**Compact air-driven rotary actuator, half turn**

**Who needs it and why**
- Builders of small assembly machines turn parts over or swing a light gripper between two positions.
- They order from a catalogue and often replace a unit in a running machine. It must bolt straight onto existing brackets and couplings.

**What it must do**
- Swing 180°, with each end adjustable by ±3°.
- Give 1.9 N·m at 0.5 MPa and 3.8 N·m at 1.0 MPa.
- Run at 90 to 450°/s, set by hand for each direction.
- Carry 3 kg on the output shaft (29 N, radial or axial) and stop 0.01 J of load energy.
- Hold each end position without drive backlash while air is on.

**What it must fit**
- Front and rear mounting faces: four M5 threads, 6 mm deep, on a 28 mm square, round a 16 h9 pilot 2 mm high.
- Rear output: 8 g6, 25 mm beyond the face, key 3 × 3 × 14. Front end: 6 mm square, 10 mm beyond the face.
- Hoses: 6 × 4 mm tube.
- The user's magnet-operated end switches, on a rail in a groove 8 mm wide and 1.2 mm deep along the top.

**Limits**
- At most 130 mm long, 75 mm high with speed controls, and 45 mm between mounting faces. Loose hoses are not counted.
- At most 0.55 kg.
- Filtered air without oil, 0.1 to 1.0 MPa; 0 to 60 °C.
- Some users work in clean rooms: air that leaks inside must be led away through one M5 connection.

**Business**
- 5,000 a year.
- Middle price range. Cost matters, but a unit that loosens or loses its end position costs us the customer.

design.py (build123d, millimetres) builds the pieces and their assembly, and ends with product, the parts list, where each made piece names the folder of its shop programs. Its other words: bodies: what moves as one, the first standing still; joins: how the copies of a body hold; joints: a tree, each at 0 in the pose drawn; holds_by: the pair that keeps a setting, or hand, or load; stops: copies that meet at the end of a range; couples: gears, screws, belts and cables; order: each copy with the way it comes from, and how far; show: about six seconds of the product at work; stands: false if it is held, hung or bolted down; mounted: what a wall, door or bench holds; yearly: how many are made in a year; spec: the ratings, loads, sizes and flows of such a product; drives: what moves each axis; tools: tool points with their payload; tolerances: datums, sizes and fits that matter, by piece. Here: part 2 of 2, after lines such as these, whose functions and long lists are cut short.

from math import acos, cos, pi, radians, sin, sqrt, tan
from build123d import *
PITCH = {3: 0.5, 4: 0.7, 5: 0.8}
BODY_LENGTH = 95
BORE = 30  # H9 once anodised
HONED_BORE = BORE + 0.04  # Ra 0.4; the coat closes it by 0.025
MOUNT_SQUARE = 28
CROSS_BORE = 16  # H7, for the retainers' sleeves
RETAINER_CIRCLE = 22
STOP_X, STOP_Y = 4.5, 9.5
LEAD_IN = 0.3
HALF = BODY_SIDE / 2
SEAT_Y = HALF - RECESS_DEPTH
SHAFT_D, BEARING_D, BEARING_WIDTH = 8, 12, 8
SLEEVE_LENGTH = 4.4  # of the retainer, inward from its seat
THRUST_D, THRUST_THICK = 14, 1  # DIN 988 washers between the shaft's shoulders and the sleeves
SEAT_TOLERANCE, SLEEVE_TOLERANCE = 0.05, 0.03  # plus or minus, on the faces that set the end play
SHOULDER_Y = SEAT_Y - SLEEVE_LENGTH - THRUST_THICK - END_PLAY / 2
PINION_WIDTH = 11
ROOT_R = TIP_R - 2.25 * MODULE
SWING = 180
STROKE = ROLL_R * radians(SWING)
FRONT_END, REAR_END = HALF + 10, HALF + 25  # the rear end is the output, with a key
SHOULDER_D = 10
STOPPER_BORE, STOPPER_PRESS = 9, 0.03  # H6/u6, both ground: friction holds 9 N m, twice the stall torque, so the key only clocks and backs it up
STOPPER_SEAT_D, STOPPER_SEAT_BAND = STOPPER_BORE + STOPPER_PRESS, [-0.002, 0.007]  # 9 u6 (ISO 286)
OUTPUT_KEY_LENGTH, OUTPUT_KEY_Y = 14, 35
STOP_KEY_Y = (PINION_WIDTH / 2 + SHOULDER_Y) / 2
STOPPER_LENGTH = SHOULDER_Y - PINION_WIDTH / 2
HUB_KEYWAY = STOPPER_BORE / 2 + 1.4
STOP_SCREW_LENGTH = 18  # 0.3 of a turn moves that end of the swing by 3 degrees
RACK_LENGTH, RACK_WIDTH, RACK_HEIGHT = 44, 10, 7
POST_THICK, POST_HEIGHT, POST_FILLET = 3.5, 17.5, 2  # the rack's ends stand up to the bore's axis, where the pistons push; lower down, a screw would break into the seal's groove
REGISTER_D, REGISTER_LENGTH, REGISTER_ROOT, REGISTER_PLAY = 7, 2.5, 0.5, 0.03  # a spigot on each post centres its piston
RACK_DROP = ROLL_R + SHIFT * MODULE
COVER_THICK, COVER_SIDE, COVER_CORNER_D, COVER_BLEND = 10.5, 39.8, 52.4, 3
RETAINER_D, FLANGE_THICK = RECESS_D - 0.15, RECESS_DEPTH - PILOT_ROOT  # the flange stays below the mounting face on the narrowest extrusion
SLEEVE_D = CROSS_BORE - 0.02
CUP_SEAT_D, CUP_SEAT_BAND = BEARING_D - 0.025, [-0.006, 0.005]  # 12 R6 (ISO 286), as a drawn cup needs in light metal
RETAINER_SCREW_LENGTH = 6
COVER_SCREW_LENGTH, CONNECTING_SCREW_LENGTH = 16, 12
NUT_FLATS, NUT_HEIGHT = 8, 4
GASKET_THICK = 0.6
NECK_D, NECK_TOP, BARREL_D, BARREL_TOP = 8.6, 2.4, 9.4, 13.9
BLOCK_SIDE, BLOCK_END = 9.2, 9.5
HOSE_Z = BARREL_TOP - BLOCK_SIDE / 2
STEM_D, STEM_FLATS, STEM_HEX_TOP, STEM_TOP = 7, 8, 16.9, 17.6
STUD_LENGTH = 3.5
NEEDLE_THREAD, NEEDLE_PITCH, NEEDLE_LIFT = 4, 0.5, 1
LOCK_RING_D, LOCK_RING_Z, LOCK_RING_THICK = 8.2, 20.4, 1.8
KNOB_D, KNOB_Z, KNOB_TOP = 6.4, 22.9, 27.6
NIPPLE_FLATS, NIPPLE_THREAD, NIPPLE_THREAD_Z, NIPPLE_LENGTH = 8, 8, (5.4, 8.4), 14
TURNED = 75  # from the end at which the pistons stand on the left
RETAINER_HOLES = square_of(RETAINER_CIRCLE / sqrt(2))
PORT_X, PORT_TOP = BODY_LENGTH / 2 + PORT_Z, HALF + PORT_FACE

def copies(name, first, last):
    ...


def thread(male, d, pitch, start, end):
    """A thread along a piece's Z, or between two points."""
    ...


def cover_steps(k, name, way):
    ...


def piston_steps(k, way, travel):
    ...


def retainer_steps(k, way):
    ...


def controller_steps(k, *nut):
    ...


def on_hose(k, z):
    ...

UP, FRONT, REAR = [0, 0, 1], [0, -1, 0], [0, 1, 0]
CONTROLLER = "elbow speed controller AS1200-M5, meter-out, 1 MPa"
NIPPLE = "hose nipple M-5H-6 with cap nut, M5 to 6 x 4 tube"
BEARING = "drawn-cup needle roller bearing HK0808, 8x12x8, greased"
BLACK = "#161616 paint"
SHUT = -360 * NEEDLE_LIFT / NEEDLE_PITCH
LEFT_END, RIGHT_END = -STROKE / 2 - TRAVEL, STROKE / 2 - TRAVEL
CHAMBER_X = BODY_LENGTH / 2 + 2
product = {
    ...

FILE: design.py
    "pieces": {
        "Body": {"folder": "body", "material": "aluminium 6063-T6", "finish": "#8d846c anodised aluminium",
                 "threads": [thread(False, 5, PITCH[5], [s * STOP_X, STOP_Y, HALF], [s * STOP_X, STOP_Y, 12]) for s in (-1, 1)]},
        "Left cover": {"folder": "left_cover", "material": "aluminium A380", "finish": BLACK},
        "Right cover": {"folder": "right_cover", "material": "aluminium A380", "finish": BLACK},
        "Retainer": {"folder": "retainer", "material": "zinc", "finish": "#0c0c10 paint"},
        "Piston": {"folder": "piston", "material": "aluminium A380", "finish": "aluminium"},
        "Rack": {"folder": "rack", "material": "steel C45", "finish": "blackened steel",
                 "threads": [thread(False, 4, PITCH[4], [s * (RACK_LENGTH / 2 + REGISTER_LENGTH), 0, RACK_DROP], [s * (RACK_LENGTH / 2 - POST_THICK), 0, RACK_DROP]) for s in (-1, 1)]},
        # The slider's acetal is the bearing grade with 20% PTFE, which the rated torque counts on
        "Slider": {"folder": "slider", "material": "acetal (POM)", "finish": "white plastic"},
        "Shaft": {"folder": "shaft", "material": "case-hardening steel 16MnCr5", "finish": "steel"},
        "Stopper": {"folder": "stopper", "material": "alloy steel 42CrMo4", "finish": "blackened steel"},
        "Cover screw": {"bought": f"ISO4762 M5x{COVER_SCREW_LENGTH}", "finish": "zinc steel"},
        "Spring washer": {"bought": "spring washer DIN 7980 5", "material": "spring steel", "finish": "blackened steel", "grams": 0.5},
        "Cover gasket": {"bought": "ORING 27x1.5", "material": "rubber NBR", "finish": "black rubber"},
        "Retainer screw": {"bought": "small-head countersunk screw M3x6, cross recess, with locking patch", "material": "steel", "finish": "zinc steel", "grams": 0.35,
                           "threads": [thread(True, 3, PITCH[3], -0.9, -RETAINER_SCREW_LENGTH)]},
        "Bearing cup": {"bought": BEARING, "material": "steel", "finish": "steel", "grams": 1.4},
        "Bearing needles": {"bought": BEARING, "material": "steel", "finish": "steel", "grams": 1.3},
        "Thrust washer": {"bought": f"hardened shim washer DIN 988 {SHAFT_D}x{THRUST_D}x{THRUST_THICK}", "material": "spring steel", "finish": "steel", "grams": 0.8},
        "Stopper key": {"bought": "parallel key DIN 6885 AB 3x3x6", "material": "steel C45", "finish": "steel", "grams": 0.4},
        "Output key": {"bought": "parallel key DIN 6885 A 3x3x14", "material": "steel C45", "finish": "steel", "grams": 0.9},
        "Spring pin": {"bought": "spring pin ISO 8752 2x5", "material": "spring steel", "finish": "blackened steel", "grams": 0.1},
        # Each magnet works one of the user's end switches, through the body's wall and the switch rail
        "Magnet": {"bought": "plastic-bonded NdFeB ring magnet 29x24x2, Br 0.68 T, axially magnetised, epoxy coated", "material": "bonded NdFeB", "finish": "#3a3230 plastic", "grams": 2.5},
        "Wear ring": {"bought": "piston wear ring for bore 30, carbon-filled PTFE, for the ISO 10766 groove 2.5x1.55", "material": "PTFE", "finish": "#454545 plastic", "grams": 0.7},
        "Piston seal": {"bought": "pneumatic piston lip seal 30x22x3.25 NBR", "material": "rubber NBR", "finish": "black rubber", "grams": 1.1},
        "Screw seal": {"bought": "ORING 4x1", "material": "rubber NBR", "finish": "black rubber"},
        "Connecting screw": {"bought": f"flanged button head screw ISO 7380-2 M4x{CONNECTING_SCREW_LENGTH} with locking patch", "material": "steel", "finish": "zinc steel", "grams": 1.8,
                             "threads": [thread(True, 4, PITCH[4], 0, -CONNECTING_SCREW_LENGTH)]},
        "Stopper screw": {"bought": f"ISO4026 M5x{STOP_SCREW_LENGTH}", "finish": "nickel steel"},
        "Lock nut": {"bought": "hexagon nut DIN 934 M5", "material": "steel", "finish": "nickel steel", "grams": 1.2, "threads": [thread(False, 5, PITCH[5], 0, NUT_HEIGHT)]},
        "Port gasket": {"bought": "sealing washer M5, steel coated with NBR", "material": "steel", "finish": "#3b3025 plastic", "grams": 0.1},
        "Controller elbow": {"bought": CONTROLLER, "material": "zinc", "finish": "#a9a68f metal", "grams": 5.5,
                             "threads": [thread(False, 5, PITCH[5], [BLOCK_END, 0, HOSE_Z], [BLOCK_END - 4.5, 0, HOSE_Z])]},
        "Controller stem": {"bought": CONTROLLER, "material": "brass", "finish": "nickel", "grams": 3.5,
                            "threads": [thread(True, 5, PITCH[5], GASKET_THICK, -STUD_LENGTH), thread(False, NEEDLE_THREAD, NEEDLE_PITCH, STEM_TOP, BARREL_TOP - 0.5)]},
        "Controller needle": {"bought": CONTROLLER, "material": "brass", "finish": "nickel", "grams": 2.4,
                              "threads": [thread(True, NEEDLE_THREAD, NEEDLE_PITCH, KNOB_Z, BARREL_TOP + NEEDLE_LIFT)]},
        "Controller lock ring": {"bought": CONTROLLER, "material": "brass", "finish": "nickel", "grams": 0.6,
                                 "threads": [thread(False, NEEDLE_THREAD, NEEDLE_PITCH, 0, LOCK_RING_THICK)]},
        "Controller check seal": {"bought": CONTROLLER, "material": "rubber NBR", "finish": "black rubber", "grams": 0.04},
        "Controller stem seal": {"bought": CONTROLLER, "material": "rubber NBR", "finish": "black rubber", "grams": 0.02},
        "Controller needle seal": {"bought": CONTROLLER, "material": "rubber NBR", "finish": "black rubber", "grams": 0.01},
        "Hose nipple": {"bought": NIPPLE, "material": "brass", "finish": "nickel", "grams": 3.4, "threads": [thread(True, 5, PITCH[5], 0, -4)]},
        "Cap nut": {"bought": NIPPLE, "material": "brass", "finish": "nickel", "grams": 1.3},
    },
    "bodies": {
        "frame": ["Body-1"],
        "shaft": ["Shaft-1", "Stopper-1", "Stopper key-1", "Output key-1", *copies("Bearing needles", 1, 2), *copies("Thrust washer", 1, 2)],
        "pistons": ["Rack-1", "Slider-1", *[c for name in ("Spring pin", "Piston", "Magnet", "Wear ring", "Piston seal", "Screw seal", "Connecting screw") for c in copies(name, 1, 2)]],
        "elbow A": ["Controller elbow-1", "Port gasket-3", "Hose nipple-1", "Cap nut-1"],
        "elbow B": ["Controller elbow-2", "Port gasket-4", "Hose nipple-2"],
        **{f"needle {side}": [f"Controller needle-{k}", f"Controller needle seal-{k}"] for k, side in enumerate("AB", 1)},
        **{f"lock ring {side}": [f"Controller lock ring-{k}"] for k, side in enumerate("AB", 1)},
    },
    "joins": [
        ["Stopper-1", "Shaft-1", "press"], ["Stopper key-1", "Shaft-1", "press"], ["Output key-1", "Shaft-1", "press"],
        *[join for k in (1, 2) for join in ([f"Bearing cup-{k}", f"Retainer-{k}", "press"], [f"Spring pin-{k}", "Rack-1", "press"], [f"Spring pin-{k}", "Slider-1", "press"],
                                            [f"Magnet-{k}", f"Piston-{k}", "glue"])],
    ],
    "joints": [
        # As set; the stopper screws move each end by 3 degrees either way, and rack and pistons have room for 8
        {"name": "swing", "type": "hinge", "on": "frame", "moves": "shaft", "at": [0, 0, HALF], "axis": FRONT, "range": [-TURNED, SWING - TURNED]},
        {"name": "stroke", "type": "slide", "on": "frame", "moves": "pistons", "at": [0, 0, HALF], "axis": [1, 0, 0], "range": [LEFT_END, RIGHT_END]},
        *[joint for k, (side, x) in enumerate((("A", -PORT_X), ("B", PORT_X)), 1) for joint in (
            {"name": f"swivel {side}", "type": "hinge", "on": "frame", "moves": f"elbow {side}", "at": [x, 0, PORT_TOP + HOSE_Z], "axis": UP,
             "holds_by": [f"Controller elbow-{k}", f"Controller stem seal-{2 * k}"]},
            # The needle as sold has about eight turns, and its lock ring is run down to keep the setting; three turns are drawn
            {"name": f"throttle {side}", "type": "screw", "on": "frame", "moves": f"needle {side}", "at": [x, 0, PORT_TOP + STEM_HEX_TOP], "axis": UP, "pitch": NEEDLE_PITCH,
             "range": [SHUT, 360], "holds_by": [f"Controller needle seal-{k}", f"Controller stem-{k}"]},
            {"name": f"lock {side}", "type": "screw", "on": f"needle {side}", "moves": f"lock ring {side}", "at": [x, 0, PORT_TOP + LOCK_RING_Z], "axis": UP, "pitch": NEEDLE_PITCH,
             "range": [-360 * (LOCK_RING_Z - STEM_TOP) / NEEDLE_PITCH, 360 * (KNOB_Z - LOCK_RING_Z - LOCK_RING_THICK) / NEEDLE_PITCH]})],
    ],
    "couples": [{"follows": "swing", "drive": "stroke", "ratio": SWING / STROKE, "between": ["Shaft-1", "Rack-1"]}],
    "stops": [{"joint": "swing", "at": -TURNED, "between": ["Stopper-1", "Stopper screw-1"]},
              {"joint": "swing", "at": SWING - TURNED, "between": ["Stopper-1", "Stopper screw-2"]}],
    # 707 mm2 gives 353 N at 0.5 MPa and 707 N at 1.0 MPa, at up to 450 degrees a second. Of the pinion's 2.26 N m, friction leaves 2.0 against a rating of 1.9
    "drives": [{"joint": "stroke", "by": ["Body-1", "Piston-1"], "rated": 353, "peak": 707, "speed": 50, "brake": False}],
    # The payload is the allowed shaft load, centred on the axis; it may bring 0.01 J to a stop
    "tools": [{"on": "Shaft-1", "at": [0, OUTPUT_KEY_Y, HALF], "payload_kg": 3}],
    # Bore, seals, wear rings, slider, teeth and thrust washers are greased. Each piston enters heel first from its own end, so no seal passes a cross hole
    "order": [
        {"put": ["Body-1"]},
        {"group": "rack assembly", "steps": [
            {"put": ["Rack-1"]},
            {"put": copies("Spring pin", 1, 2), "from": [0, 0, -1], "travel": 8},
            {"put": ["Slider-1"], "from": [0, 0, -1], "travel": 8},
            *piston_steps(1, -1, 10)]},
        {"put": ["@rack assembly"], "from": [-1, 0, 0], "travel": 80},
        *cover_steps(1, "Left cover", -1),
        {"group": "shaft assembly", "steps": [
            {"put": ["Shaft-1"]},
            {"put": ["Stopper key-1"], "from": [-cos(radians(TURNED)), 0, -sin(radians(TURNED))], "travel": 8},
            {"put": ["Stopper-1"], "from": REAR, "travel": 42}]},
        # Timing: through the open right end the rack is held level by its post, and pushed until the left piston stops on its cover.
        # The shaft, clocked by its square, then meshes with its keyway toward the right end and 8.5 degrees down
        {"put": ["@shaft assembly"], "from": REAR, "travel": 55},
        *retainer_steps(1, -1), *retainer_steps(2, 1),
        *piston_steps(2, 1, 32),
        {"put": ["Output key-1"], "from": [cos(radians(TURNED)), 0, sin(radians(TURNED))], "travel": 8},
        *cover_steps(2, "Right cover", 1),
        {"put": copies("Stopper screw", 1, 2), "from": UP, "travel": 20},
        {"put": ["Lock nut-1"], "from": UP, "travel": 8},
        {"put": ["Lock nut-2"], "from": UP, "travel": 8},
        *controller_steps(1, "Cap nut-1"), *controller_steps(2),
    ],
    "show": [{"move": {"stroke": LEFT_END}, "seconds": 0.8}, {"move": {"stroke": RIGHT_END}, "seconds": 1.6},
             {"move": {"throttle A": 360, "throttle B": 360}, "seconds": 1},
             {"move": {"stroke": LEFT_END}, "seconds": 0.8}, {"move": {"stroke": RIGHT_END}, "seconds": 0.8},
             {"move": {"stroke": 0, "throttle A": 0, "throttle B": 0}, "seconds": 1}],
    "stands": False, "mounted": ["Body-1"],
    # The shaft's end play is set by machined faces only: the body's two recess floors, the sleeves' ends, the shaft's shoulders and the stopper
    "tolerances": {
        "Body": {"datums": [[0, -SEAT_Y, RETAINER_CIRCLE / 2], [0, -BORE / 2, CROSS_BORE / 2], [BODY_LENGTH / 4, 0, -HONED_BORE / 2]],
                 "features": [{"at": [0, SEAT_Y, RETAINER_CIRCLE / 2], "place": SEAT_TOLERANCE}]},
        "Retainer": {"datums": [[0, RETAINER_CIRCLE / 2, 0], [SLEEVE_D / 2, 0, -SLEEVE_LENGTH / 2], [*RETAINER_HOLES[0], FLANGE_THICK / 4]],
                     "features": [{"at": [THRUST_D / 2, 0, -SLEEVE_LENGTH], "place": SLEEVE_TOLERANCE},
                                  {"at": [CUP_SEAT_D / 2, 0, 0], "size": CUP_SEAT_BAND}]},
        "Shaft": {"datums": [[0, SHOULDER_D / 2 - 0.1, -SHOULDER_Y], [0, SHAFT_D / 2, SEAT_Y]],
                  "features": [{"at": [0, ROOT_R - 0.1, PINION_WIDTH / 2], "place": SEAT_TOLERANCE},
                               {"at": [0, STOPPER_BORE / 2 - LEAD_IN, SHOULDER_Y], "place": SEAT_TOLERANCE},
                               {"at": [0, STOPPER_SEAT_D / 2, STOP_KEY_Y], "size": STOPPER_SEAT_BAND}]},
        "Stopper": {"datums": [[THRUST_D / 2, 0, 0], [-STOPPER_BORE / 2, 0, STOPPER_LENGTH / 2], [HUB_KEYWAY, 0, STOPPER_LENGTH / 2]],
                    "features": [{"at": [THRUST_D / 2, 0, STOPPER_LENGTH], "place": SEAT_TOLERANCE}]},
    },
    "spec": {
        "size": [BODY_LENGTH + 2 * COVER_THICK, FRONT_END + REAR_END, PORT_TOP + KNOB_TOP],
        "grams": 435,
        "mates": [["Body-1", f"holes {MOUNT_SQUARE}"], ["Body-1", "M5"], ["Left cover-1", "M5"], ["Right cover-1", "M5"]],
        "work": [{"drive": "stroke", "by": "fluid", "out": "swing", "travel": SWING, "newtons": 1900, "rated": 353}],
        "loads": [{"joint": "swing", "newton_metres": 3.8}, {"on": "Shaft-1", "newtons": 29, "way": [0, 0, -1], "at": [0, OUTPUT_KEY_Y, HALF]}, {"in": "Body-1", "bar": 10}],
        # The needles meter and shut the exhaust; the supply passes them by the one-way seals
        "flows": [{"of": "air", "bar": 10, "in": [x, 0, HALF], "out": on_hose(k, NIPPLE_LENGTH - 1), "open": {f"throttle {side}": 0}, "shut": {f"throttle {side}": SHUT}, "bore": 0.5}
                  for k, (side, x) in enumerate((("A", -CHAMBER_X), ("B", CHAMBER_X)), 1)],
    },
}
